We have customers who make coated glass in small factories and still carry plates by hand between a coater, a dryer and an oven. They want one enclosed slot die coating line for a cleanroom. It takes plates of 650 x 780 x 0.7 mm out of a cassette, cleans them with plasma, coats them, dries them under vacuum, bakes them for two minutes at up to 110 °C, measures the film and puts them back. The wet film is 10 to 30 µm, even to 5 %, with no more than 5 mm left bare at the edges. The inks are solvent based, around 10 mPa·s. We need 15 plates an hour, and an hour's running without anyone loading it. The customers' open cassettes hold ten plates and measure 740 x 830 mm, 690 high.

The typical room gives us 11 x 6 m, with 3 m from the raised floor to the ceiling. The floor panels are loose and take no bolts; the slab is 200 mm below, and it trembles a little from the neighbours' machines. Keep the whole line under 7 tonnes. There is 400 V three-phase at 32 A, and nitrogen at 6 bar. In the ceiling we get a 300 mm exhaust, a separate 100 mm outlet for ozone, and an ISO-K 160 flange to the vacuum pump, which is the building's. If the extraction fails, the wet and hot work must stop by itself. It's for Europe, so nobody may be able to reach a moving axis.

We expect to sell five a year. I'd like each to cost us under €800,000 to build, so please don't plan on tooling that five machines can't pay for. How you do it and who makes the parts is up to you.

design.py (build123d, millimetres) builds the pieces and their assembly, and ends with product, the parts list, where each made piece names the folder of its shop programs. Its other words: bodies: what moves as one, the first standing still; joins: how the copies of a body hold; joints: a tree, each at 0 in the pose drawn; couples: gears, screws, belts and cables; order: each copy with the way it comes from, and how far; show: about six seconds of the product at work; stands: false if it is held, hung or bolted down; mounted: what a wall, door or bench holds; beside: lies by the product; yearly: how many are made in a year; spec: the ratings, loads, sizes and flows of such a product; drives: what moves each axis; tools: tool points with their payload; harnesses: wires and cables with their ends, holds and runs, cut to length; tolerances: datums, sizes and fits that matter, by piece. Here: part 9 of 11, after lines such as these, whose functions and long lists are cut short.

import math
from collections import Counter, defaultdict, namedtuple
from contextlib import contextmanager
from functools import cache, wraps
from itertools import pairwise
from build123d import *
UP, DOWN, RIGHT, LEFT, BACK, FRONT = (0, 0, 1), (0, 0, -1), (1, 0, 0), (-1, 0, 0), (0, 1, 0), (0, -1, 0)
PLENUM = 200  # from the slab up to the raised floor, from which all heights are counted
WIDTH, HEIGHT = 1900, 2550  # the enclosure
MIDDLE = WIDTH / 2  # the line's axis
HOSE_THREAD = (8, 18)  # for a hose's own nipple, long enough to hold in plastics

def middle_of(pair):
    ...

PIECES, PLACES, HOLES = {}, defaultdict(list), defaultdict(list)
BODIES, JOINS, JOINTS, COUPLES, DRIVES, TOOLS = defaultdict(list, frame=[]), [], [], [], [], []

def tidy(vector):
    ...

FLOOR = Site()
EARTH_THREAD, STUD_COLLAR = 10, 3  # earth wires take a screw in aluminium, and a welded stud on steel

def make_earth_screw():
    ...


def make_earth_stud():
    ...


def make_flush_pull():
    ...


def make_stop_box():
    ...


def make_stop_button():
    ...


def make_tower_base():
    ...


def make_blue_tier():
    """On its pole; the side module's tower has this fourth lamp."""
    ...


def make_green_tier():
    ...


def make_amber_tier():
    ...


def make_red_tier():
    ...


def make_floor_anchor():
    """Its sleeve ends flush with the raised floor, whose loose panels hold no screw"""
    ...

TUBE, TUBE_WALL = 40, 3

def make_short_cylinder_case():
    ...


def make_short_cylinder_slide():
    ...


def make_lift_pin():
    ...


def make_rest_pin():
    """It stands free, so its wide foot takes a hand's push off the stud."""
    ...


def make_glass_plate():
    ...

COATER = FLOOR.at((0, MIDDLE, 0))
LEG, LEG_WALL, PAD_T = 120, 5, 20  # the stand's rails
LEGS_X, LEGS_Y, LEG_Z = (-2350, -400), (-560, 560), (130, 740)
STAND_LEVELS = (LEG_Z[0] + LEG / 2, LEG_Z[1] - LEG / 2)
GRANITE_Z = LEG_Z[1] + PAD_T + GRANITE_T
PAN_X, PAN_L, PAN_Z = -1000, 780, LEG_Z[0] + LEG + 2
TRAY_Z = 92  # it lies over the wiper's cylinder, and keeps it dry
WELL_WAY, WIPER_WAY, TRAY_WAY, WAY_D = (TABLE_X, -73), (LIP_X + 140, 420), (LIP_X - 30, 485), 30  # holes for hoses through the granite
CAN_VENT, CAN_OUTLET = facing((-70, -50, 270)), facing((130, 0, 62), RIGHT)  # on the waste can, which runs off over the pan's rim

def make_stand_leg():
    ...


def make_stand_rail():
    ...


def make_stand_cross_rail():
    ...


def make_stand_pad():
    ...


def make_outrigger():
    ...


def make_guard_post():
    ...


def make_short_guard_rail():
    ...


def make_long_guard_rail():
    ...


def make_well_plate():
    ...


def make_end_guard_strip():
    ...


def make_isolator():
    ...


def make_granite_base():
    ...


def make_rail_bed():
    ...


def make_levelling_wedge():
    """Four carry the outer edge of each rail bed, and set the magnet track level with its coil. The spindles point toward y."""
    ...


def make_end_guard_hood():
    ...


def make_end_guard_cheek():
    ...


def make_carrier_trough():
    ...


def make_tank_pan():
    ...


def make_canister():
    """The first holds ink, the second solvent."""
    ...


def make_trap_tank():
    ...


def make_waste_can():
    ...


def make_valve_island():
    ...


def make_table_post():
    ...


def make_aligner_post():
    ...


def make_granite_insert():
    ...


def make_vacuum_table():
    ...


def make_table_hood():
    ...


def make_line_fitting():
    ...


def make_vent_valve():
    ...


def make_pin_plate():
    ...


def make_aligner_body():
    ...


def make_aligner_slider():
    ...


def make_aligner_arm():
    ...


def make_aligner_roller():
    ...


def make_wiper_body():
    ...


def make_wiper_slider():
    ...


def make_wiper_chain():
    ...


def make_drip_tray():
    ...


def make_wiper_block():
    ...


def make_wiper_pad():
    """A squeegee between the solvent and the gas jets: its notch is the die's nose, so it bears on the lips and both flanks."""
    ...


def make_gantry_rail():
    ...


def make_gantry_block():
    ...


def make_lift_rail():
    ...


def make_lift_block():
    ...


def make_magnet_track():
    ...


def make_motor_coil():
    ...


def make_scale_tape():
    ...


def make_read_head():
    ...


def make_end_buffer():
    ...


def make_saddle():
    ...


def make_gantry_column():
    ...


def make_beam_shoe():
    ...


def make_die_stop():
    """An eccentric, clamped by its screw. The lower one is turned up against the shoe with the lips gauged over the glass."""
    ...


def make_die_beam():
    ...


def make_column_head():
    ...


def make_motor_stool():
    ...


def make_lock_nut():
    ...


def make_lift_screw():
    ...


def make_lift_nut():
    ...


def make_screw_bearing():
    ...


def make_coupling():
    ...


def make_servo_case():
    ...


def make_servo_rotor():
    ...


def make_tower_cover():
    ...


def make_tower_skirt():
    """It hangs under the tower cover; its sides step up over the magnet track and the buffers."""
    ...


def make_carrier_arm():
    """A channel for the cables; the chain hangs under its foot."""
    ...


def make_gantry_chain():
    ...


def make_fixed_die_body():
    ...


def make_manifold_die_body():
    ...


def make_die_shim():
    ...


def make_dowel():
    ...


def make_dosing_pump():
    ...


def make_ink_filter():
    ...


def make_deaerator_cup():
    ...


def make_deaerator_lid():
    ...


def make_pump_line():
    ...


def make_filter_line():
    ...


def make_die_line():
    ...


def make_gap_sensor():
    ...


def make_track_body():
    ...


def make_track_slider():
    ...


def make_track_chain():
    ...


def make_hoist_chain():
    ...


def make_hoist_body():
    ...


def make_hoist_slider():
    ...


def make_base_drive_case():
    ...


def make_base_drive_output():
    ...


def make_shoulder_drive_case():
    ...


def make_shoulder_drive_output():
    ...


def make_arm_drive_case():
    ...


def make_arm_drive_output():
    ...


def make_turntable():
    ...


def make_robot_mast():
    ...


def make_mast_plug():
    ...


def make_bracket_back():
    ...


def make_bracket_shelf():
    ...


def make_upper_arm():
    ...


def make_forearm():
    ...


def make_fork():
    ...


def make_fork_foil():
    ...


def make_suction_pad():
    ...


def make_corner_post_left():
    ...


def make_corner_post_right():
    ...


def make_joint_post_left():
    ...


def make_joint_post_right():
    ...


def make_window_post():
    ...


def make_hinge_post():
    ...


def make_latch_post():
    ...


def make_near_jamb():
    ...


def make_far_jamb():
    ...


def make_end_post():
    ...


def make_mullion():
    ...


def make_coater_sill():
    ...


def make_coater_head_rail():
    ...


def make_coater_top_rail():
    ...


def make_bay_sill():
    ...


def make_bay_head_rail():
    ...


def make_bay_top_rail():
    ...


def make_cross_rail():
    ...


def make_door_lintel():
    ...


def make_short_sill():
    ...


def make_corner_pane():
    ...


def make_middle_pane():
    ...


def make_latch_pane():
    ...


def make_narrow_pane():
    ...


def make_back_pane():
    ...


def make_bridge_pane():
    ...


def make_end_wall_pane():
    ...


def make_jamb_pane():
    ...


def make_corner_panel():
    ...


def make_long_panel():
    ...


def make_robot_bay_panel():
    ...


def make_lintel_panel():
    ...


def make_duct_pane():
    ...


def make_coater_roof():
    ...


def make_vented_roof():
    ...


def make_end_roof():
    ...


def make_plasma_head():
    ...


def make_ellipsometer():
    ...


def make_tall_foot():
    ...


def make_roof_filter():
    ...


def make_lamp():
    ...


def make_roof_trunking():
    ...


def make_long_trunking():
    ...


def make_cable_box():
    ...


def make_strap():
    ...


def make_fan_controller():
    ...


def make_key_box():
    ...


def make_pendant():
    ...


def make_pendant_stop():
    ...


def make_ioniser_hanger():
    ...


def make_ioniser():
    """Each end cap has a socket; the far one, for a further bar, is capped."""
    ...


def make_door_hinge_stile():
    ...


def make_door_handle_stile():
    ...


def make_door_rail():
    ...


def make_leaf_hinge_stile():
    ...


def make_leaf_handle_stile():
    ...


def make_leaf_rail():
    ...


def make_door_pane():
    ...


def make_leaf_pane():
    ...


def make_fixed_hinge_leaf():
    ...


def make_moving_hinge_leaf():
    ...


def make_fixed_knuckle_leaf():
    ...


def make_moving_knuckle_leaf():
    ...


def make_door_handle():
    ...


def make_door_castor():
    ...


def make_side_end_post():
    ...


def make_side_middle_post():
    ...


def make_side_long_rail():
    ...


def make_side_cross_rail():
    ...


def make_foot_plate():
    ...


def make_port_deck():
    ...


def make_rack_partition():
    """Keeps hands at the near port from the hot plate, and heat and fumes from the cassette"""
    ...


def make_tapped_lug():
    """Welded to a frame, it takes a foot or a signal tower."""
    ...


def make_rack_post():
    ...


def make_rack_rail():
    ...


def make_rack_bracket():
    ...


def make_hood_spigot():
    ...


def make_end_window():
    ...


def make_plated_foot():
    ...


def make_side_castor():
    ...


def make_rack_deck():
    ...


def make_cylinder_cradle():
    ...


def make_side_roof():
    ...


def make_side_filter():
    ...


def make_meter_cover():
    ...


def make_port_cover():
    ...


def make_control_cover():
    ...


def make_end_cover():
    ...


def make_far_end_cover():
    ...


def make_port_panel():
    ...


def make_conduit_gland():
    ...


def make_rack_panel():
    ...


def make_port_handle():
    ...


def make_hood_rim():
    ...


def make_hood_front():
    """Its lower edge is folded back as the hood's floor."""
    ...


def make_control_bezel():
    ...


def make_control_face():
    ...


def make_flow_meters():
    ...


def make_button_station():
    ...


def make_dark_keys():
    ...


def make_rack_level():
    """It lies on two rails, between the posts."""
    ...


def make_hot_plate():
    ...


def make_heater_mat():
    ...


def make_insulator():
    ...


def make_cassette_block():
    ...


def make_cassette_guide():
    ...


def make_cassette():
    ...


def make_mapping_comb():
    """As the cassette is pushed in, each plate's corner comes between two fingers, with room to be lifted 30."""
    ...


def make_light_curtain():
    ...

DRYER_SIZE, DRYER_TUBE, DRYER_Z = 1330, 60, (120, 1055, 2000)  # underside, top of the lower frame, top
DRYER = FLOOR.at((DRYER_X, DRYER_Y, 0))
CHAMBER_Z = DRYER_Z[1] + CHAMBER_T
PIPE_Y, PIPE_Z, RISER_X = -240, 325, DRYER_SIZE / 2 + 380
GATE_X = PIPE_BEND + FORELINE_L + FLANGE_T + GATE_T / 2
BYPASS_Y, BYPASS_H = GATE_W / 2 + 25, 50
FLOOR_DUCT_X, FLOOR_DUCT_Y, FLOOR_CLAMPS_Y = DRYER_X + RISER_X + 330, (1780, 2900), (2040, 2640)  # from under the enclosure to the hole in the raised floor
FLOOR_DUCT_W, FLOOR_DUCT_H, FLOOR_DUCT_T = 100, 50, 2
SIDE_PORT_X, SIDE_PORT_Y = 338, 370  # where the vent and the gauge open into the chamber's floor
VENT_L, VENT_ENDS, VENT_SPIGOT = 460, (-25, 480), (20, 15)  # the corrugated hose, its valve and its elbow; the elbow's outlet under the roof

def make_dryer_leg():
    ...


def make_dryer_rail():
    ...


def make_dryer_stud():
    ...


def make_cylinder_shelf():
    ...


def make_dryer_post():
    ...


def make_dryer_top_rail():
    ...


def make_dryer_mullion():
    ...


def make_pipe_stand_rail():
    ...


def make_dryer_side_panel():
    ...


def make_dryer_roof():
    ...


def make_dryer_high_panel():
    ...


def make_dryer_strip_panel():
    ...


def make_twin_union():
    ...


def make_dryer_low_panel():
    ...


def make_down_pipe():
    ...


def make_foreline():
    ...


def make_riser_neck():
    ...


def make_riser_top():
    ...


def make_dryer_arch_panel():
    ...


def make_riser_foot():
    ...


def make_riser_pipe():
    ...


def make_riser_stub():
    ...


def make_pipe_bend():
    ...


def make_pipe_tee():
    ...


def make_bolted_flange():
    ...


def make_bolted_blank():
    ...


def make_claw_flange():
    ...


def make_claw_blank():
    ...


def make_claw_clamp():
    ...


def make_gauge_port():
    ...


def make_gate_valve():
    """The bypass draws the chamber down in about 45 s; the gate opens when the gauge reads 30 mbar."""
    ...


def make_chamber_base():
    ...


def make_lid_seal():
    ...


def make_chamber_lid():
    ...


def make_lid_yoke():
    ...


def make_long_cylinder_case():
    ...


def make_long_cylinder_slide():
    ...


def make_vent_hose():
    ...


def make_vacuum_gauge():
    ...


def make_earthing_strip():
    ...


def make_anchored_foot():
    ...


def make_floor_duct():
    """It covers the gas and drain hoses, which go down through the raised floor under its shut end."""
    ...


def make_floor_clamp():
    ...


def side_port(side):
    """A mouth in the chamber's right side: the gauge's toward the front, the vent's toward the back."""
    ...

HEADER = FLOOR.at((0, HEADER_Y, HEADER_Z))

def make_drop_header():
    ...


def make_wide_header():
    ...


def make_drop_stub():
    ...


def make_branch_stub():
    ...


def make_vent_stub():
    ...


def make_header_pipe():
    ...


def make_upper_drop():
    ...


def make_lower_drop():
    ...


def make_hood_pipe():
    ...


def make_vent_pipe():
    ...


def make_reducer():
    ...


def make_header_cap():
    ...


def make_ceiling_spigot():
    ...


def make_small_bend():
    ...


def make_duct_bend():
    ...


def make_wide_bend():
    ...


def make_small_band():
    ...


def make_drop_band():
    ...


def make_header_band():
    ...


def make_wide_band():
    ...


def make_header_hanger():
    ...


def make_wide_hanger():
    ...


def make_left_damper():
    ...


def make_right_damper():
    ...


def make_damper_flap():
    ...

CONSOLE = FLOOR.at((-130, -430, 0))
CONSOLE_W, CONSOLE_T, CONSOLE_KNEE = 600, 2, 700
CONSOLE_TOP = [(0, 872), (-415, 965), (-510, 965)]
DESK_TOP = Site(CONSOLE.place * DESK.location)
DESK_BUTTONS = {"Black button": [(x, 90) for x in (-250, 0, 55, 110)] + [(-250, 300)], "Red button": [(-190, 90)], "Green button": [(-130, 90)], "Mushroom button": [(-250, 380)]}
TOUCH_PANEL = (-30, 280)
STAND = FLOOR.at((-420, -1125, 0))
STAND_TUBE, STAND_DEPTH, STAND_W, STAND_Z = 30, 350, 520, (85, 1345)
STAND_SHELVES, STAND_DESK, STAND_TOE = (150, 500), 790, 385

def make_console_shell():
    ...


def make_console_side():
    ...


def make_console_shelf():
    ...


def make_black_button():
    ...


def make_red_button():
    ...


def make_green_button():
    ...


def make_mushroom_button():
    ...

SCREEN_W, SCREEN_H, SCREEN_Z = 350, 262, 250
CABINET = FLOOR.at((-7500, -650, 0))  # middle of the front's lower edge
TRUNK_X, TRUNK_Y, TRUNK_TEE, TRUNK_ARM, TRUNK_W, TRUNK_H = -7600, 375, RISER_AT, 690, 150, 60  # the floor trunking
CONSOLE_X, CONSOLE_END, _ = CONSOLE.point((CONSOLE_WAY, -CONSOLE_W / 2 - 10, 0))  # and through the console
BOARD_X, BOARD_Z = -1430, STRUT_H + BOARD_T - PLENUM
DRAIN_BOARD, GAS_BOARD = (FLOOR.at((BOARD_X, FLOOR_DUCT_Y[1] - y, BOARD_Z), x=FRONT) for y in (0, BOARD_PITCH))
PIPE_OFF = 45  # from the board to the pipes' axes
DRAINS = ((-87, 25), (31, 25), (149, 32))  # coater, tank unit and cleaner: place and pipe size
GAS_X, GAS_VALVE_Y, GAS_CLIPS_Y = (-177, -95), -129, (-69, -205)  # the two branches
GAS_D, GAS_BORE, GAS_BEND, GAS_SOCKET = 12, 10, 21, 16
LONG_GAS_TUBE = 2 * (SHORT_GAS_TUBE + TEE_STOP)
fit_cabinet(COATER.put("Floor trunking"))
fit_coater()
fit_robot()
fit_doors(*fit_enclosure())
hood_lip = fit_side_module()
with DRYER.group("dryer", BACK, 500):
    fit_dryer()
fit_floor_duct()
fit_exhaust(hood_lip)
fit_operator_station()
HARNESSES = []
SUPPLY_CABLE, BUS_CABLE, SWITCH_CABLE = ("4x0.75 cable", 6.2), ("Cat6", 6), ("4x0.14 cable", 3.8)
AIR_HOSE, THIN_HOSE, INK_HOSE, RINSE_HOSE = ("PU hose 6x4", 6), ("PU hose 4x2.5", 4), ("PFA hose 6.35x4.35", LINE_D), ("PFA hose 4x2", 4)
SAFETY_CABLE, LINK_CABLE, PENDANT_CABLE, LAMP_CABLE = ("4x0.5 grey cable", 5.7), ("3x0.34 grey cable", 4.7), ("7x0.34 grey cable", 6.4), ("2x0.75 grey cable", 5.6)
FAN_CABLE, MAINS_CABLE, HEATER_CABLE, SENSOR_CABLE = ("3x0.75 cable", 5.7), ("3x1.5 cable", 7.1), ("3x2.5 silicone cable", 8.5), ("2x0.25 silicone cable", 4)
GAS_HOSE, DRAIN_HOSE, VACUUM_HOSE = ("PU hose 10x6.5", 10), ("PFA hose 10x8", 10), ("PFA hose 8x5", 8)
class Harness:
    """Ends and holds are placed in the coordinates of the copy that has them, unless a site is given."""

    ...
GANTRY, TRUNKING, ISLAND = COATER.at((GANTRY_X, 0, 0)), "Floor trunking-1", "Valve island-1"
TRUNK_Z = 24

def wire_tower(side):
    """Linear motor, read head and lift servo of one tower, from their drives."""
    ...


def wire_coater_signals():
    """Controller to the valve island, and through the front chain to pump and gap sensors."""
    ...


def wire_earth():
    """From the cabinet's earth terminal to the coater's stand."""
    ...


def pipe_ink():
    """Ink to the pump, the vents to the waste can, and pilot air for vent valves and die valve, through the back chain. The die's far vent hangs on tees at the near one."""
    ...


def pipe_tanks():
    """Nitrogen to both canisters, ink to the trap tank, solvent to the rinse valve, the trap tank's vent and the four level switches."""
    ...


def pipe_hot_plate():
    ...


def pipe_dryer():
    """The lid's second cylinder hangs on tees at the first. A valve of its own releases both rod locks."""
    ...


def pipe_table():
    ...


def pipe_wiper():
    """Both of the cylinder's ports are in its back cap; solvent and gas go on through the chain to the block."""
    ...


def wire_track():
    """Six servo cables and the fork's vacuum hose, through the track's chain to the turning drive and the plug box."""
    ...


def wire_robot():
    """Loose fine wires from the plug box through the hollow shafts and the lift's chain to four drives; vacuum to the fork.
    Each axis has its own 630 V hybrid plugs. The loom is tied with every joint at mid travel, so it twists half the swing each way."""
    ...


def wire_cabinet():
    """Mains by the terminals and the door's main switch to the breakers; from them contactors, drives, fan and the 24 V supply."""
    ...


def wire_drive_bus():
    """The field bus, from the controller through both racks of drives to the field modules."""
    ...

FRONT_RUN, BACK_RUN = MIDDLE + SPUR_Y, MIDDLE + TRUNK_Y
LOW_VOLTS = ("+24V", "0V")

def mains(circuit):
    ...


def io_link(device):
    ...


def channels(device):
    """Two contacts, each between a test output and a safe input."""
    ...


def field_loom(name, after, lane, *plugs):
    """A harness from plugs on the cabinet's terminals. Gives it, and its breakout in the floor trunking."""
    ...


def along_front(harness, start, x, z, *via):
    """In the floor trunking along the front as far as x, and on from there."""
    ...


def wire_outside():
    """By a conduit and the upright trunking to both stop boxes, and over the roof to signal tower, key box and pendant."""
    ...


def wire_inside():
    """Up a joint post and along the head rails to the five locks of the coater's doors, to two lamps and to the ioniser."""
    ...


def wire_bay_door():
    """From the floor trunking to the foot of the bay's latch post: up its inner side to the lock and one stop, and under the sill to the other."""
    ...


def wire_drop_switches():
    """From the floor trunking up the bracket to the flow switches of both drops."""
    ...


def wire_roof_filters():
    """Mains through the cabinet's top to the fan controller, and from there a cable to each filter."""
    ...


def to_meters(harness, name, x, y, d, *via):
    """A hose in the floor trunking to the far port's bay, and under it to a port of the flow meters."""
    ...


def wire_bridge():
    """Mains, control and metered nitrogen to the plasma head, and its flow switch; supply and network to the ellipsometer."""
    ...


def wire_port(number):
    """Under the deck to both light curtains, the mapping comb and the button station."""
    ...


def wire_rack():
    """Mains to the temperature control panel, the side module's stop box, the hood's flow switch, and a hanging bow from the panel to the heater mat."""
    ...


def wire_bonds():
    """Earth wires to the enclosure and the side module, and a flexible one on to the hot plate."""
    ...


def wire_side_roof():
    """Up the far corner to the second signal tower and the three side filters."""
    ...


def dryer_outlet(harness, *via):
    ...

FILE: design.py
def gate_end(harness, start, by, x, **words):
    """Up to the pilot valves under the gate valve's bypass."""
    return harness.run(DRYER, start, harness.end("gate", "Gate valve-1", by, (GATE_X + x, PIPE_Y + BYPASS_Y, PIPE_Z - BYPASS_H / 2), DOWN, DRYER), **words)


def wire_dryer_valves():
    """The gate valve, the gauge, and the vent valve on the roof, whose metered nitrogen goes on to the chamber."""
    harness, mouth = field_loom("Dryer valves", "Vent hose-1", -42, ("signals", "Micro-Fit 2x5", 12, 1))
    x = TRUNK_X - 42
    tee = harness.in_duct(TRUNKING, FLOOR, mouth, harness.breakout("tee", FLOOR, (x, FRONT_RUN + 60, TRUNK_Z), BACK))
    gas = to_meters(harness, "meter", 45, 0, AIR_HOSE[1], tee, (x, FRONT_RUN, 12))
    outlet = dryer_outlet(harness, tee, (x, BACK_RUN, TRUNK_Z))
    harness.cores(LINK_CABLE, "signals", gate_end(harness, outlet, "M8 3", 12), io_link("gate"), 0.15)
    (x, inner), y = (DRYER_SIZE / 2 - tube - 7 for tube in (DRYER_TUBE, TUBE)), -14
    stud = harness.run(DRYER, outlet, (x - 30, y, 110), harness.base("stud", "Dryer stud-1", (x, y, 300), UP, DRYER))
    mullion = harness.run(DRYER, harness.clip("stud", stud, 0, ("Dryer stud-1", DRYER.point((x, y, 960)))), harness.base("mullion", "Dryer mullion-1", (inner, y, 1200), UP, DRYER))
    fork = harness.clip("mullion", mullion, 0, ("Dryer mullion-1", DRYER.point((inner, y, 1760))))
    gauge = harness.end("gauge", "Vacuum gauge-1", "lead", (27, 0, 68), RIGHT)
    harness.cores(LINK_CABLE, "signals", harness.run(DRYER, mullion, (inner - 10, -80, 1260), (inner - 30, -200, 1130), gauge), io_link("gauge"))
    coil, inlet = (harness.run(FLOOR, fork, harness.end(name, "Vent hose-1", by, (x, VENT_ENDS[0], 0), DOWN)) for name, by, x in (("vent", "lead", 10), ("nitrogen", "fitting", -8)))
    harness.cores(LINK_CABLE, "signals", coil, io_link("vent"), 0.15)
    harness.cable(AIR_HOSE, gas, inlet)
    harness = Harness("Chamber vent", "Vent hose-1")
    ends = harness.end("elbow", "Vent hose-1", "fitting", (0, VENT_ENDS[1], -VENT_SPIGOT[1]), DOWN), harness.end("chamber", "Chamber base-1", "fitting", side_port(1), RIGHT)
    harness.run(DRYER, ends[0], (DRYER_SIZE / 2 - 105, SIDE_PORT_Y, CHAMBER_Z + 90), ends[1])
    harness.cable(VACUUM_HOSE, *ends)


def wire_console():
    """Touch panel, stop button and earth of the console; mains and network on to the computer stand."""
    harness, mouth = field_loom("Console", "@console", 40, ("mains", "pluggable 5.08 3", -14, 1), ("signals", "pluggable 3.81 6", 40, 1), ("panel port", "RJ45", 118, 1), ("computer port", "RJ45", 141, 1))
    y, wall, desk = CONSOLE.point((0, 0, 0))[1], CONSOLE_TOP[2][0] + CONSOLE_T + 8.5, DESK_TOP
    FLOOR.hole(TRUNKING, (CONSOLE_X, y, TRUNK_H), DOWN, 32, 2)
    tee = along_front(harness, mouth, CONSOLE_X, 30, harness.breakout("tee", FLOOR, (CONSOLE_X, y, 30), UP))
    back = harness.run(FLOOR, tee, harness.base("back", "Console shell-1", (wall, 0, 250), UP), cover="ties")
    fork = harness.clip("back", back, 0, *[("Console shell-1", CONSOLE.point((wall, *p))) for p in ((TOUCH_PANEL[0], 470), (0, 690))], cover="ties")
    supply, network = (harness.run(FLOOR, fork, harness.end(name, "Touch panel-1", by, (x, 55, -35), DOWN, row=RIGHT)) for name, by, x in (("panel supply", "pluggable 5.08 2", 0), ("panel", "RJ45", 60)))
    harness.cores(LAMP_CABLE, "signals", supply, LOW_VOLTS, 0.7)
    harness.cable(BUS_CABLE, "panel port", network)
    harness.cores(SAFETY_CABLE, "signals", harness.run(FLOOR, fork, harness.end("stop", "Mushroom button-1", "M12 4", (0, 0, -40), DOWN)), channels("console stop"))
    terminal = harness.end("terminal", "Terminals-1", "ferrule", (-162, 0, 48), UP)
    harness.run(FLOOR, terminal, mouth)
    harness.run(FLOOR, back, harness.end("stud", "Earth stud-4", "ring M6", (0, 0, STUD_COLLAR), FRONT, row=UP))
    harness.wires.append(["PE", "terminal.1", "stud.1", "4 mm2 green-yellow"])
    outlet = harness.in_duct(TRUNKING, FLOOR, tee, harness.breakout("outlet", FLOOR, (CONSOLE_X, CONSOLE_END - 10, 30), FRONT))
    x, z = -(STAND_DEPTH + STAND_TUBE) / 2 - 5.6, STAND_SHELVES[0] - 15
    shelf = harness.run(STAND, outlet, (x - 15, STAND_W / 2, 70), harness.base("shelf", "Computer stand-1", (x, 150, z), FRONT), cover="spiral")
    harness.early(shelf)
    harness.cores(MAINS_CABLE, "mains", harness.run(STAND, shelf, (x - 10, -300, z + 30), (-140, -310, z + 35), harness.end("strip", "Socket strip-1", "lead", (0, -140, 20), FRONT)), mains("sockets"), 1)
    harness.cable(BUS_CABLE, "computer port", harness.run(STAND, shelf, (x - 40, 70, z + 90), computer_socket(harness, "RJ45", -30, 160)))

    harness = Harness("Buttons", "Touch panel-1")
    x, y = TOUCH_PANEL[0], TOUCH_PANEL[1] - 55
    plug = harness.end("inputs", "Touch panel-1", "pluggable 3.81 16", (x, y, -35), DOWN, desk, RIGHT)
    fork = harness.dress(desk, plug, (x, y, -85), (x, 185, -85), (x, 185, -6), harness.base("desk", "Console shell-1", (x, 160, -6), FRONT, desk))
    harness.early(fork, after="Console shelf-2")
    for name in ("Black button", "Red button", "Green button"):
        for number, (u, v) in enumerate(DESK_BUTTONS[name], 1):
            end = harness.end(f"{name.lower()} {number}", f"{name}-{number}", "spring", (0, 0, -40), DOWN, row=RIGHT, pitch=4)
            harness.dress(desk, fork, (x, 135, -5), (u, 135, -5), (u, 135, -70), (u, v, -70), end)
            for pin, net in enumerate(("+24V", end, "start lamp", "0V")[:4 if name == "Green button" else 2], 1):
                harness.wires.append([net, f"{plug}.{len(harness.wires) + 1}", f"{end}.{pin}", "0.25 mm2 blue", 0.02])


def computer_socket(harness, by, y, z):
    return harness.end("computer", "Computer-1", by, (-150, y, z), LEFT, row=BACK)


def wire_computer():
    """Ready-made cords, which hang behind the stand."""
    x = -STAND_DEPTH / 2 - 50

    def outlet(y):
        return lambda harness: harness.end("strip", "Socket strip-1", "C13", (0, y, 22), UP, row=RIGHT)

    def monitor(by, y):
        return lambda harness: harness.end("monitor", "Monitor-1", by, (-32, y, SCREEN_Z - 90), LEFT, row=BACK)

    def computer(*socket):
        return lambda harness: computer_socket(harness, *socket)

    cords = (("Computer cord", ("mains cord 3x0.75", 6.4), 0.9, outlet(-50), [(-140, -140, 400), (x - 40, 60, 410)], computer("C13", 20, 255)),
             ("Monitor cord", ("mains cord 3x0.75", 6.4), 0.1, outlet(-100), [(-150, -190, 330), (x, -190, 470), (x - 30, -160, 900)], monitor("C13", -80)),
             ("Video cord", ("HDMI cable", 5.5), 0, computer("HDMI", -30, 210), [(x - 20, 100, 450), (x - 20, 10, 900)], monitor("HDMI", 80)))
    for name, kind, amps, start, via, end in cords:
        harness = Harness(name, "Socket strip-1")
        ends = start(harness), end(harness)
        harness.run(STAND, ends[0], *via, ends[1])
        harness.cable(kind, *ends, amps)


def to_valve_board(harness, x, z, d, lane, fan_y):
    """From x along the stand's lower back rail, through the floor duct, and down under the raised floor.
    Gives the first tie base, the duct's mouth, and the place where the hoses fan out to their valves."""
    y, duct_x = MIDDLE + LEGS_Y[1] + (LEG + d) / 2, FLOOR_DUCT_X + lane
    rail = harness.base("rail", "Stand rail-2", (x, y, z), LEFT, FLOOR)
    last = harness.clip("rail", rail, 0, ("Stand rail-2", (duct_x + 260, y, z)))
    mouth = harness.run(FLOOR, last, harness.breakout("mouth", FLOOR, (duct_x, FLOOR_DUCT_Y[0], FLOOR_DUCT_H / 2), BACK), cover="spiral")
    end = harness.in_duct("Floor duct-1", FLOOR, mouth, harness.breakout("floor", FLOOR, (duct_x, FLOOR_DUCT_Y[1] - 150, FLOOR_DUCT_H / 2), BACK))
    fan = harness.breakout("fan", FLOOR, (FLOOR_DUCT_X + 190, fan_y, BOARD_Z + PIPE_OFF), RIGHT)
    return rail, mouth, harness.run(FLOOR, end, (duct_x, FLOOR_DUCT_Y[1] - 60, -60), fan, cover="spiral")


def pipe_gas():
    """From the gas board to the valve island, the gate valve and the flow meters."""
    harness = Harness("Gas", "@gas valves")
    rail, mouth, fan = to_valve_board(harness, PAN_X + 60, STAND_LEVELS[0] + 35, GAS_HOSE[1], 22, GAS_BOARD.point((middle_of(GAS_X), 0, 0))[1])
    first, second = (harness.run(FLOOR, fan, harness.end(f"outlet {k}", f"Long gas tube-{k + 2}", "fitting", (GAS_BORE / 4, 0, LONG_GAS_TUBE), UP)) for k in (1, 2))
    island = harness.run(COATER, rail, (PAN_X + 240, LEGS_Y[1] + 80, PAN_Z + 110), harness.end("island", ISLAND, "fitting", (205, 25, 100), BACK))
    x = TRUNK_TEE + 55
    tee = harness.breakout("tee", FLOOR, (x, BACK_RUN + 60, 12), FRONT)
    arm = harness.run(FLOOR, mouth, (FLOOR_DUCT_X + 150, FLOOR_DUCT_Y[0] - 90, 15), (x - 130, WIDTH - 90, 12), harness.breakout("arm", COATER, (x, TRUNK_ARM, 12), FRONT), cover="spiral")
    harness.in_duct(TRUNKING, FLOOR, arm, tee)
    harness.cable(GAS_HOSE, first, island)
    harness.cable(GAS_HOSE, second, to_meters(harness, "meters", 0, -140, GAS_HOSE[1], tee, (x, FRONT_RUN, 12)))
    harness.cable(AIR_HOSE, second, gate_end(harness, dryer_outlet(harness, tee, (x, BACK_RUN, 12)), "fitting", -20, cover="spiral"))
    harness.early("gate", after="Vent hose-1")

def pipe_drains():
    """The waste can, the tank pan and the lip cleaner's tray run off by their fall to the valves under the floor."""
    harness, x = Harness("Drains", "@drain valves"), PAN_X + PAN_L / 2
    rail, _, fan = to_valve_board(harness, PAN_X + 130, STAND_LEVELS[0] - 40, 21, -22, DRAIN_BOARD.point((DRAINS[1][0], 0, 0))[1])
    outside = LEGS_Y[1] + LEG / 2 + 25
    can = harness.run(COATER, rail, (x + 20, outside, PAN_Z + 10), (x + 50, 400, PAN_Z + 45), (x + 50, 90, PAN_Z + 60), harness.plug("can", "Waste can-1", "fitting", CAN_OUTLET))
    pan = harness.run(COATER, rail, (x - 90, LEGS_Y[1], LEG_Z[0] - 20), harness.end("pan", "Tank pan-1", "fitting", (PAN_L / 2 - 40, LEGS_Y[1] - LEG, 0), DOWN))
    drip = harness.run(COATER, rail, (x - 110, outside, 330), (*TRAY_WAY, LEG_Z[1] - LEG - 40), (*TRAY_WAY, GRANITE_Z - 100), harness.end("tray", "Drip tray-1", "fitting", (*TRAY_WAY, GRANITE_Z + TRAY_Z), DOWN, COATER))
    harness.early(drip, after="@drip tray")
    for source, (x, _) in zip((can, pan, drip), DRAINS):
        harness.cable(DRAIN_HOSE, source, harness.run(FLOOR, fan, harness.end(f"{source} valve", "Hose block-1", "fitting", (x, 0, -HOSE_THREAD[1]), DOWN)))


pipe_tanks()
pipe_table()
pipe_wiper()
pipe_ink()
pipe_hot_plate()
pipe_dryer()
wire_robot()
wire_tower(-1)
wire_tower(1)
wire_coater_signals()
wire_earth()
wire_track()
wire_drive_bus()
wire_cabinet()
wire_outside()
wire_inside()
wire_bay_door()
wire_drop_switches()
wire_roof_filters()
wire_bridge()
wire_port(1)
wire_port(2)
wire_rack()
wire_bonds()
wire_side_roof()
wire_dryer_valves()
wire_console()
wire_computer()
pipe_gas()
pipe_drains()


# ---------------------------------------------------------------- the line on its raised floor; z = 0 is the slab under it

def raised(point):
    return tidy(Vector(*point) + (0, 0, PLENUM))


def set_on_raised_floor():
    for places in PLACES.values():
        places[:] = [Pos(Z=PLENUM) * place for place in places]
    for words in (*JOINTS, *TOOLS, *(entry for harness in HARNESSES for kind in ("ends", "holds") for entry in harness[kind].values())):
        words["at"] = raised(words["at"])
    for harness in HARNESSES:
        for run in harness["runs"]:
            run["via"] = [raised(step) if isinstance(step, tuple) else step for step in run["via"]]


set_on_raised_floor()


if __name__ == "__main__":
    assembly = Compound(children=[
        *[place * make_flush_pull() for place in PLACES["Flush pull"]],  # Flush pull
        *[place * make_floor_anchor() for place in PLACES["Floor anchor"]],  # Floor anchor
        *[place * make_earth_screw() for place in PLACES["Earth screw"]],  # Earth screw
        *[place * make_stop_box() for place in PLACES["Stop box"]],  # Stop box
        *[place * make_stop_button() for place in PLACES["Stop button"]],  # Stop button
        *[place * make_tower_base() for place in PLACES["Tower base"]],  # Tower base
        *[place * make_blue_tier() for place in PLACES["Blue tier"]],  # Blue tier
        *[place * make_green_tier() for place in PLACES["Green tier"]],  # Green tier
        *[place * make_amber_tier() for place in PLACES["Amber tier"]],  # Amber tier
        *[place * make_red_tier() for place in PLACES["Red tier"]],  # Red tier
        *[place * make_short_cylinder_case() for place in PLACES["Short cylinder case"]],  # Short cylinder case
        *[place * make_short_cylinder_slide() for place in PLACES["Short cylinder slide"]],  # Short cylinder slide
        *[place * make_lift_pin() for place in PLACES["Lift pin"]],  # Lift pin
        *[place * make_rest_pin() for place in PLACES["Rest pin"]],  # Rest pin
        *[place * make_glass_plate() for place in PLACES["Glass plate"]],  # Glass plate
        *[place * make_stand_leg() for place in PLACES["Stand leg"]],  # Stand leg
        *[place * make_stand_rail() for place in PLACES["Stand rail"]],  # Stand rail
        *[place * make_stand_cross_rail() for place in PLACES["Stand cross rail"]],  # Stand cross rail
        *[place * make_stand_pad() for place in PLACES["Stand pad"]],  # Stand pad
        *[place * make_outrigger() for place in PLACES["Outrigger"]],  # Outrigger
        *[place * make_guard_post() for place in PLACES["Guard post"]],  # Guard post
        *[place * make_short_guard_rail() for place in PLACES["Short guard rail"]],  # Short guard rail
        *[place * make_long_guard_rail() for place in PLACES["Long guard rail"]],  # Long guard rail
        *[place * make_well_plate() for place in PLACES["Well plate"]],  # Well plate
        *[place * make_end_guard_strip() for place in PLACES["End guard strip"]],  # End guard strip
        *[place * make_isolator() for place in PLACES["Isolator"]],  # Isolator
        *[place * make_levelling_wedge() for place in PLACES["Levelling wedge"]],  # Levelling wedge
        *[place * make_granite_base() for place in PLACES["Granite base"]],  # Granite base
        *[place * make_rail_bed() for place in PLACES["Rail bed"]],  # Rail bed
        *[place * make_end_guard_hood() for place in PLACES["End guard hood"]],  # End guard hood
        *[place * make_end_guard_cheek() for place in PLACES["End guard cheek"]],  # End guard cheek
        *[place * make_carrier_trough() for place in PLACES["Carrier trough"]],  # Carrier trough
        *[place * make_tank_pan() for place in PLACES["Tank pan"]],  # Tank pan
        *[place * make_ioniser() for place in PLACES["Ioniser"]],  # Ioniser
        *[place * make_ioniser_hanger() for place in PLACES["Ioniser hanger"]],  # Ioniser hanger
        *[place * make_canister() for place in PLACES["Canister"]],  # Canister
        *[place * make_trap_tank() for place in PLACES["Trap tank"]],  # Trap tank
        *[place * make_waste_can() for place in PLACES["Waste can"]],  # Waste can
        *[place * make_valve_island() for place in PLACES["Valve island"]],  # Valve island
        *[place * make_table_post() for place in PLACES["Table post"]],  # Table post
        *[place * make_aligner_post() for place in PLACES["Aligner post"]],  # Aligner post
        *[place * make_granite_insert() for place in PLACES["Granite insert"]],  # Granite insert
        *[place * make_vacuum_table() for place in PLACES["Vacuum table"]],  # Vacuum table
        *[place * make_table_hood() for place in PLACES["Table hood"]],  # Table hood
        *[place * make_line_fitting() for place in PLACES["Line fitting"]],  # Line fitting
        *[place * make_vent_valve() for place in PLACES["Vent valve"]],  # Vent valve
        *[place * make_pin_plate() for place in PLACES["Pin plate"]],  # Pin plate
        *[place * make_aligner_body() for place in PLACES["Aligner body"]],  # Aligner body
        *[place * make_aligner_slider() for place in PLACES["Aligner slider"]],  # Aligner slider
        *[place * make_aligner_arm() for place in PLACES["Aligner arm"]],  # Aligner arm
        *[place * make_aligner_roller() for place in PLACES["Aligner roller"]],  # Aligner roller
        *[place * make_wiper_body() for place in PLACES["Wiper body"]],  # Wiper body
        *[place * make_wiper_slider() for place in PLACES["Wiper slider"]],  # Wiper slider
        *[place * make_wiper_chain() for place in PLACES["Wiper chain"]],  # Wiper chain
        *[place * make_drip_tray() for place in PLACES["Drip tray"]],  # Drip tray
        *[place * make_wiper_block() for place in PLACES["Wiper block"]],  # Wiper block
        *[place * make_wiper_pad() for place in PLACES["Wiper pad"]],  # Wiper pad
        *[place * make_gantry_rail() for place in PLACES["Gantry rail"]],  # Gantry rail
        *[place * make_gantry_block() for place in PLACES["Gantry block"]],  # Gantry block
        *[place * make_lift_rail() for place in PLACES["Lift rail"]],  # Lift rail
        *[place * make_lift_block() for place in PLACES["Lift block"]],  # Lift block
        *[place * make_magnet_track() for place in PLACES["Magnet track"]],  # Magnet track
        *[place * make_motor_coil() for place in PLACES["Motor coil"]],  # Motor coil
        *[place * make_scale_tape() for place in PLACES["Scale tape"]],  # Scale tape
        *[place * make_read_head() for place in PLACES["Read head"]],  # Read head
        *[place * make_end_buffer() for place in PLACES["End buffer"]],  # End buffer
        *[place * make_saddle() for place in PLACES["Saddle"]],  # Saddle
        *[place * make_gantry_column() for place in PLACES["Gantry column"]],  # Gantry column
        *[place * make_beam_shoe() for place in PLACES["Beam shoe"]],  # Beam shoe
        *[place * make_die_stop() for place in PLACES["Die stop"]],  # Die stop
        *[place * make_die_beam() for place in PLACES["Die beam"]],  # Die beam
        *[place * make_column_head() for place in PLACES["Column head"]],  # Column head
        *[place * make_motor_stool() for place in PLACES["Motor stool"]],  # Motor stool
        *[place * make_lock_nut() for place in PLACES["Lock nut"]],  # Lock nut
        *[place * make_lift_screw() for place in PLACES["Lift screw"]],  # Lift screw
        *[place * make_lift_nut() for place in PLACES["Lift nut"]],  # Lift nut
        *[place * make_screw_bearing() for place in PLACES["Screw bearing"]],  # Screw bearing
        *[place * make_coupling() for place in PLACES["Coupling"]],  # Coupling
        *[place * make_servo_case() for place in PLACES["Servo case"]],  # Servo case
        *[place * make_servo_rotor() for place in PLACES["Servo rotor"]],  # Servo rotor
        *[place * make_tower_cover() for place in PLACES["Tower cover"]],  # Tower cover
        *[place * make_tower_skirt() for place in PLACES["Tower skirt"]],  # Tower skirt
        *[place * make_carrier_arm() for place in PLACES["Carrier arm"]],  # Carrier arm
        *[place * make_gantry_chain() for place in PLACES["Gantry chain"]],  # Gantry chain
        *[place * make_fixed_die_body() for place in PLACES["Fixed die body"]],  # Fixed die body
        *[place * make_manifold_die_body() for place in PLACES["Manifold die body"]],  # Manifold die body
        *[place * make_die_shim() for place in PLACES["Die shim"]],  # Die shim
        *[place * make_dowel() for place in PLACES["Dowel"]],  # Dowel
        *[place * make_dosing_pump() for place in PLACES["Dosing pump"]],  # Dosing pump
        *[place * make_ink_filter() for place in PLACES["Ink filter"]],  # Ink filter
        *[place * make_deaerator_cup() for place in PLACES["Deaerator cup"]],  # Deaerator cup
        *[place * make_deaerator_lid() for place in PLACES["Deaerator lid"]],  # Deaerator lid
        *[place * make_pump_line() for place in PLACES["Pump line"]],  # Pump line
        *[place * make_filter_line() for place in PLACES["Filter line"]],  # Filter line
        *[place * make_die_line() for place in PLACES["Die line"]],  # Die line
        *[place * make_gap_sensor() for place in PLACES["Gap sensor"]],  # Gap sensor
        *[place * make_track_body() for place in PLACES["Track body"]],  # Track body
        *[place * make_track_slider() for place in PLACES["Track slider"]],  # Track slider
        *[place * make_track_chain() for place in PLACES["Track chain"]],  # Track chain
        *[place * make_hoist_body() for place in PLACES["Hoist body"]],  # Hoist body
        *[place * make_hoist_slider() for place in PLACES["Hoist slider"]],  # Hoist slider
        *[place * make_hoist_chain() for place in PLACES["Hoist chain"]],  # Hoist chain
        *[place * make_base_drive_case() for place in PLACES["Base drive case"]],  # Base drive case
        *[place * make_base_drive_output() for place in PLACES["Base drive output"]],  # Base drive output
        *[place * make_shoulder_drive_case() for place in PLACES["Shoulder drive case"]],  # Shoulder drive case
        *[place * make_shoulder_drive_output() for place in PLACES["Shoulder drive output"]],  # Shoulder drive output
        *[place * make_arm_drive_case() for place in PLACES["Arm drive case"]],  # Arm drive case
        *[place * make_arm_drive_output() for place in PLACES["Arm drive output"]],  # Arm drive output
        *[place * make_turntable() for place in PLACES["Turntable"]],  # Turntable
        *[place * make_robot_mast() for place in PLACES["Robot mast"]],  # Robot mast
        *[place * make_mast_plug() for place in PLACES["Mast plug"]],  # Mast plug
        *[place * make_bracket_back() for place in PLACES["Bracket back"]],  # Bracket back
        *[place * make_bracket_shelf() for place in PLACES["Bracket shelf"]],  # Bracket shelf
        *[place * make_upper_arm() for place in PLACES["Upper arm"]],  # Upper arm
        *[place * make_forearm() for place in PLACES["Forearm"]],  # Forearm
        *[place * make_fork() for place in PLACES["Fork"]],  # Fork
        *[place * make_fork_foil() for place in PLACES["Fork foil"]],  # Fork foil
        *[place * make_suction_pad() for place in PLACES["Suction pad"]],  # Suction pad
        *[place * make_corner_post_left() for place in PLACES["Corner post left"]],  # Corner post left
        *[place * make_corner_post_right() for place in PLACES["Corner post right"]],  # Corner post right
        *[place * make_joint_post_left() for place in PLACES["Joint post left"]],  # Joint post left
        *[place * make_joint_post_right() for place in PLACES["Joint post right"]],  # Joint post right
        *[place * make_window_post() for place in PLACES["Window post"]],  # Window post
        *[place * make_hinge_post() for place in PLACES["Hinge post"]],  # Hinge post
        *[place * make_latch_post() for place in PLACES["Latch post"]],  # Latch post
        *[place * make_near_jamb() for place in PLACES["Near jamb"]],  # Near jamb
        *[place * make_far_jamb() for place in PLACES["Far jamb"]],  # Far jamb
        *[place * make_end_post() for place in PLACES["End post"]],  # End post
        *[place * make_mullion() for place in PLACES["Mullion"]],  # Mullion
        *[place * make_coater_sill() for place in PLACES["Coater sill"]],  # Coater sill
        *[place * make_coater_head_rail() for place in PLACES["Coater head rail"]],  # Coater head rail
        *[place * make_coater_top_rail() for place in PLACES["Coater top rail"]],  # Coater top rail
        *[place * make_bay_sill() for place in PLACES["Bay sill"]],  # Bay sill
        *[place * make_bay_head_rail() for place in PLACES["Bay head rail"]],  # Bay head rail
        *[place * make_bay_top_rail() for place in PLACES["Bay top rail"]],  # Bay top rail
        *[place * make_cross_rail() for place in PLACES["Cross rail"]],  # Cross rail
        *[place * make_door_lintel() for place in PLACES["Door lintel"]],  # Door lintel
        *[place * make_short_sill() for place in PLACES["Short sill"]],  # Short sill
        *[place * make_corner_pane() for place in PLACES["Corner pane"]],  # Corner pane
        *[place * make_middle_pane() for place in PLACES["Middle pane"]],  # Middle pane
        *[place * make_latch_pane() for place in PLACES["Latch pane"]],  # Latch pane
        *[place * make_narrow_pane() for place in PLACES["Narrow pane"]],  # Narrow pane
        *[place * make_back_pane() for place in PLACES["Back pane"]],  # Back pane
        *[place * make_bridge_pane() for place in PLACES["Bridge pane"]],  # Bridge pane
        *[place * make_end_wall_pane() for place in PLACES["End wall pane"]],  # End wall pane
        *[place * make_jamb_pane() for place in PLACES["Jamb pane"]],  # Jamb pane
        *[place * make_corner_panel() for place in PLACES["Corner panel"]],  # Corner panel
        *[place * make_long_panel() for place in PLACES["Long panel"]],  # Long panel
        *[place * make_robot_bay_panel() for place in PLACES["Robot bay panel"]],  # Robot bay panel
        *[place * make_lintel_panel() for place in PLACES["Lintel panel"]],  # Lintel panel
        *[place * make_duct_pane() for place in PLACES["Duct pane"]],  # Duct pane
        *[place * make_coater_roof() for place in PLACES["Coater roof"]],  # Coater roof
        *[place * make_vented_roof() for place in PLACES["Vented roof"]],  # Vented roof
        *[place * make_end_roof() for place in PLACES["End roof"]],  # End roof
        *[place * make_plasma_head() for place in PLACES["Plasma head"]],  # Plasma head
        *[place * make_ellipsometer() for place in PLACES["Ellipsometer"]],  # Ellipsometer
        *[place * make_tall_foot() for place in PLACES["Tall foot"]],  # Tall foot
        *[place * make_roof_filter() for place in PLACES["Roof filter"]],  # Roof filter
        *[place * make_lamp() for place in PLACES["Lamp"]],  # Lamp
        *[place * make_roof_trunking() for place in PLACES["Roof trunking"]],  # Roof trunking
        *[place * make_long_trunking() for place in PLACES["Long trunking"]],  # Long trunking
        *[place * make_cable_box() for place in PLACES["Cable box"]],  # Cable box
        *[place * make_strap() for place in PLACES["Strap"]],  # Strap
        *[place * make_fan_controller() for place in PLACES["Fan controller"]],  # Fan controller
        *[place * make_key_box() for place in PLACES["Key box"]],  # Key box
        *[place * make_pendant() for place in PLACES["Pendant"]],  # Pendant
        *[place * make_pendant_stop() for place in PLACES["Pendant stop"]],  # Pendant stop
        *[place * make_door_hinge_stile() for place in PLACES["Door hinge stile"]],  # Door hinge stile
        *[place * make_door_handle_stile() for place in PLACES["Door handle stile"]],  # Door handle stile
        *[place * make_door_rail() for place in PLACES["Door rail"]],  # Door rail
        *[place * make_leaf_hinge_stile() for place in PLACES["Leaf hinge stile"]],  # Leaf hinge stile
        *[place * make_leaf_handle_stile() for place in PLACES["Leaf handle stile"]],  # Leaf handle stile
        *[place * make_leaf_rail() for place in PLACES["Leaf rail"]],  # Leaf rail
        *[place * make_door_pane() for place in PLACES["Door pane"]],  # Door pane
        *[place * make_leaf_pane() for place in PLACES["Leaf pane"]],  # Leaf pane
        *[place * make_fixed_hinge_leaf() for place in PLACES["Fixed hinge leaf"]],  # Fixed hinge leaf
        *[place * make_moving_hinge_leaf() for place in PLACES["Moving hinge leaf"]],  # Moving hinge leaf
        *[place * make_fixed_knuckle_leaf() for place in PLACES["Fixed knuckle leaf"]],  # Fixed knuckle leaf
        *[place * make_moving_knuckle_leaf() for place in PLACES["Moving knuckle leaf"]],  # Moving knuckle leaf
        *[place * make_door_handle() for place in PLACES["Door handle"]],  # Door handle
        *[place * make_door_castor() for place in PLACES["Door castor"]],  # Door castor
        *[place * make_side_end_post() for place in PLACES["Side end post"]],  # Side end post
        *[place * make_side_middle_post() for place in PLACES["Side middle post"]],  # Side middle post
        *[place * make_side_long_rail() for place in PLACES["Side long rail"]],  # Side long rail
        *[place * make_side_cross_rail() for place in PLACES["Side cross rail"]],  # Side cross rail
        *[place * make_foot_plate() for place in PLACES["Foot plate"]],  # Foot plate
        *[place * make_port_deck() for place in PLACES["Port deck"]],  # Port deck
        *[place * make_tapped_lug() for place in PLACES["Tapped lug"]],  # Tapped lug
        *[place * make_rack_post() for place in PLACES["Rack post"]],  # Rack post
        *[place * make_rack_rail() for place in PLACES["Rack rail"]],  # Rack rail
        *[place * make_rack_bracket() for place in PLACES["Rack bracket"]],  # Rack bracket
        *[place * make_hood_spigot() for place in PLACES["Hood spigot"]],  # Hood spigot
        *[place * make_end_window() for place in PLACES["End window"]],  # End window
        *[place * make_plated_foot() for place in PLACES["Plated foot"]],  # Plated foot
        *[place * make_side_castor() for place in PLACES["Side castor"]],  # Side castor
        *[place * make_rack_deck() for place in PLACES["Rack deck"]],  # Rack deck
        *[place * make_rack_partition() for place in PLACES["Rack partition"]],  # Rack partition
        *[place * make_cylinder_cradle() for place in PLACES["Cylinder cradle"]],  # Cylinder cradle
        *[place * make_side_roof() for place in PLACES["Side roof"]],  # Side roof
        *[place * make_side_filter() for place in PLACES["Side filter"]],  # Side filter
        *[place * make_meter_cover() for place in PLACES["Meter cover"]],  # Meter cover
        *[place * make_port_cover() for place in PLACES["Port cover"]],  # Port cover
        *[place * make_control_cover() for place in PLACES["Control cover"]],  # Control cover
        *[place * make_end_cover() for place in PLACES["End cover"]],  # End cover
        *[place * make_far_end_cover() for place in PLACES["Far end cover"]],  # Far end cover
        *[place * make_port_panel() for place in PLACES["Port panel"]],  # Port panel
        *[place * make_conduit_gland() for place in PLACES["Conduit gland"]],  # Conduit gland
        *[place * make_rack_panel() for place in PLACES["Rack panel"]],  # Rack panel
        *[place * make_port_handle() for place in PLACES["Port handle"]],  # Port handle
        *[place * make_hood_rim() for place in PLACES["Hood rim"]],  # Hood rim
        *[place * make_hood_front() for place in PLACES["Hood front"]],  # Hood front
        *[place * make_control_bezel() for place in PLACES["Control bezel"]],  # Control bezel
        *[place * make_control_face() for place in PLACES["Control face"]],  # Control face
        *[place * make_flow_meters() for place in PLACES["Flow meters"]],  # Flow meters
        *[place * make_button_station() for place in PLACES["Button station"]],  # Button station
        *[place * make_dark_keys() for place in PLACES["Dark keys"]],  # Dark keys
        *[place * make_rack_level() for place in PLACES["Rack level"]],  # Rack level
        *[place * make_hot_plate() for place in PLACES["Hot plate"]],  # Hot plate
        *[place * make_heater_mat() for place in PLACES["Heater mat"]],  # Heater mat
        *[place * make_insulator() for place in PLACES["Insulator"]],  # Insulator
        *[place * make_cassette_block() for place in PLACES["Cassette block"]],  # Cassette block
        *[place * make_cassette_guide() for place in PLACES["Cassette guide"]],  # Cassette guide
        *[place * make_cassette() for place in PLACES["Cassette"]],  # Cassette
        *[place * make_mapping_comb() for place in PLACES["Mapping comb"]],  # Mapping comb
        *[place * make_light_curtain() for place in PLACES["Light curtain"]],  # Light curtain
        *[place * make_dryer_leg() for place in PLACES["Dryer leg"]],  # Dryer leg
        *[place * make_dryer_rail() for place in PLACES["Dryer rail"]],  # Dryer rail
        *[place * make_dryer_stud() for place in PLACES["Dryer stud"]],  # Dryer stud
        *[place * make_cylinder_shelf() for place in PLACES["Cylinder shelf"]],  # Cylinder shelf
        *[place * make_dryer_post() for place in PLACES["Dryer post"]],  # Dryer post
        *[place * make_dryer_top_rail() for place in PLACES["Dryer top rail"]],  # Dryer top rail
        *[place * make_dryer_mullion() for place in PLACES["Dryer mullion"]],  # Dryer mullion
        *[place * make_pipe_stand_rail() for place in PLACES["Pipe stand rail"]],  # Pipe stand rail
        *[place * make_dryer_side_panel() for place in PLACES["Dryer side panel"]],  # Dryer side panel
        *[place * make_dryer_roof() for place in PLACES["Dryer roof"]],  # Dryer roof
        *[place * make_dryer_high_panel() for place in PLACES["Dryer high panel"]],  # Dryer high panel
        *[place * make_dryer_strip_panel() for place in PLACES["Dryer strip panel"]],  # Dryer strip panel
        *[place * make_twin_union() for place in PLACES["Twin union"]],  # Twin union
        *[place * make_dryer_low_panel() for place in PLACES["Dryer low panel"]],  # Dryer low panel
        *[place * make_down_pipe() for place in PLACES["Down pipe"]],  # Down pipe
        *[place * make_foreline() for place in PLACES["Foreline"]],  # Foreline
        *[place * make_riser_neck() for place in PLACES["Riser neck"]],  # Riser neck
        *[place * make_riser_top() for place in PLACES["Riser top"]],  # Riser top
        *[place * make_dryer_arch_panel() for place in PLACES["Dryer arch panel"]],  # Dryer arch panel
        *[place * make_riser_foot() for place in PLACES["Riser foot"]],  # Riser foot
        *[place * make_riser_pipe() for place in PLACES["Riser pipe"]],  # Riser pipe
        *[place * make_riser_stub() for place in PLACES["Riser stub"]],  # Riser stub
        *[place * make_pipe_bend() for place in PLACES["Pipe bend"]],  # Pipe bend
        *[place * make_pipe_tee() for place in PLACES["Pipe tee"]],  # Pipe tee
        *[place * make_bolted_flange() for place in PLACES["Bolted flange"]],  # Bolted flange
        *[place * make_bolted_blank() for place in PLACES["Bolted blank"]],  # Bolted blank
        *[place * make_claw_flange() for place in PLACES["Claw flange"]],  # Claw flange
        *[place * make_claw_blank() for place in PLACES["Claw blank"]],  # Claw blank
        *[place * make_claw_clamp() for place in PLACES["Claw clamp"]],  # Claw clamp
        *[place * make_gauge_port() for place in PLACES["Gauge port"]],  # Gauge port
        *[place * make_gate_valve() for place in PLACES["Gate valve"]],  # Gate valve
        *[place * make_chamber_base() for place in PLACES["Chamber base"]],  # Chamber base
        *[place * make_lid_seal() for place in PLACES["Lid seal"]],  # Lid seal
        *[place * make_chamber_lid() for place in PLACES["Chamber lid"]],  # Chamber lid
        *[place * make_lid_yoke() for place in PLACES["Lid yoke"]],  # Lid yoke
        *[place * make_long_cylinder_case() for place in PLACES["Long cylinder case"]],  # Long cylinder case
        *[place * make_long_cylinder_slide() for place in PLACES["Long cylinder slide"]],  # Long cylinder slide
        *[place * make_vent_hose() for place in PLACES["Vent hose"]],  # Vent hose
        *[place * make_vacuum_gauge() for place in PLACES["Vacuum gauge"]],  # Vacuum gauge
        *[place * make_earthing_strip() for place in PLACES["Earthing strip"]],  # Earthing strip
        *[place * make_anchored_foot() for place in PLACES["Anchored foot"]],  # Anchored foot
        *[place * make_floor_duct() for place in PLACES["Floor duct"]],  # Floor duct
        *[place * make_floor_clamp() for place in PLACES["Floor clamp"]],  # Floor clamp
        *[place * make_drop_header() for place in PLACES["Drop header"]],  # Drop header
        *[place * make_wide_header() for place in PLACES["Wide header"]],  # Wide header
        *[place * make_drop_stub() for place in PLACES["Drop stub"]],  # Drop stub
        *[place * make_branch_stub() for place in PLACES["Branch stub"]],  # Branch stub
        *[place * make_vent_stub() for place in PLACES["Vent stub"]],  # Vent stub
        *[place * make_header_pipe() for place in PLACES["Header pipe"]],  # Header pipe
        *[place * make_upper_drop() for place in PLACES["Upper drop"]],  # Upper drop
        *[place * make_lower_drop() for place in PLACES["Lower drop"]],  # Lower drop
        *[place * make_hood_pipe() for place in PLACES["Hood pipe"]],  # Hood pipe
        *[place * make_vent_pipe() for place in PLACES["Vent pipe"]],  # Vent pipe
        *[place * make_reducer() for place in PLACES["Reducer"]],  # Reducer
        *[place * make_header_cap() for place in PLACES["Header cap"]],  # Header cap
        *[place * make_ceiling_spigot() for place in PLACES["Ceiling spigot"]],  # Ceiling spigot
        *[place * make_small_bend() for place in PLACES["Small bend"]],  # Small bend
        *[place * make_duct_bend() for place in PLACES["Duct bend"]],  # Duct bend
        *[place * make_wide_bend() for place in PLACES["Wide bend"]],  # Wide bend
        *[place * make_small_band() for place in PLACES["Small band"]],  # Small band
        *[place * make_drop_band() for place in PLACES["Drop band"]],  # Drop band

        *[place * make_header_band() for place in PLACES["Header band"]],  # Header band
        *[place * make_wide_band() for place in PLACES["Wide band"]],  # Wide band
        *[place * make_header_hanger() for place in PLACES["Header hanger"]],  # Header hanger
        *[place * make_wide_hanger() for place in PLACES["Wide hanger"]],  # Wide hanger
        *[place * make_left_damper() for place in PLACES["Left damper"]],  # Left damper
        *[place * make_right_damper() for place in PLACES["Right damper"]],  # Right damper
        *[place * make_damper_flap() for place in PLACES["Damper flap"]],  # Damper flap
        *[place * make_console_shell() for place in PLACES["Console shell"]],  # Console shell
        *[place * make_console_side() for place in PLACES["Console side"]],  # Console side
        *[place * make_console_shelf() for place in PLACES["Console shelf"]],  # Console shelf
        *[place * make_earth_stud() for place in PLACES["Earth stud"]],  # Earth stud
        *[place * make_black_button() for place in PLACES["Black button"]],  # Black button
        *[place * make_red_button() for place in PLACES["Red button"]],  # Red button
        *[place * make_green_button() for place in PLACES["Green button"]],  # Green button
        *[place * make_mushroom_button() for place in PLACES["Mushroom button"]],  # Mushroom button
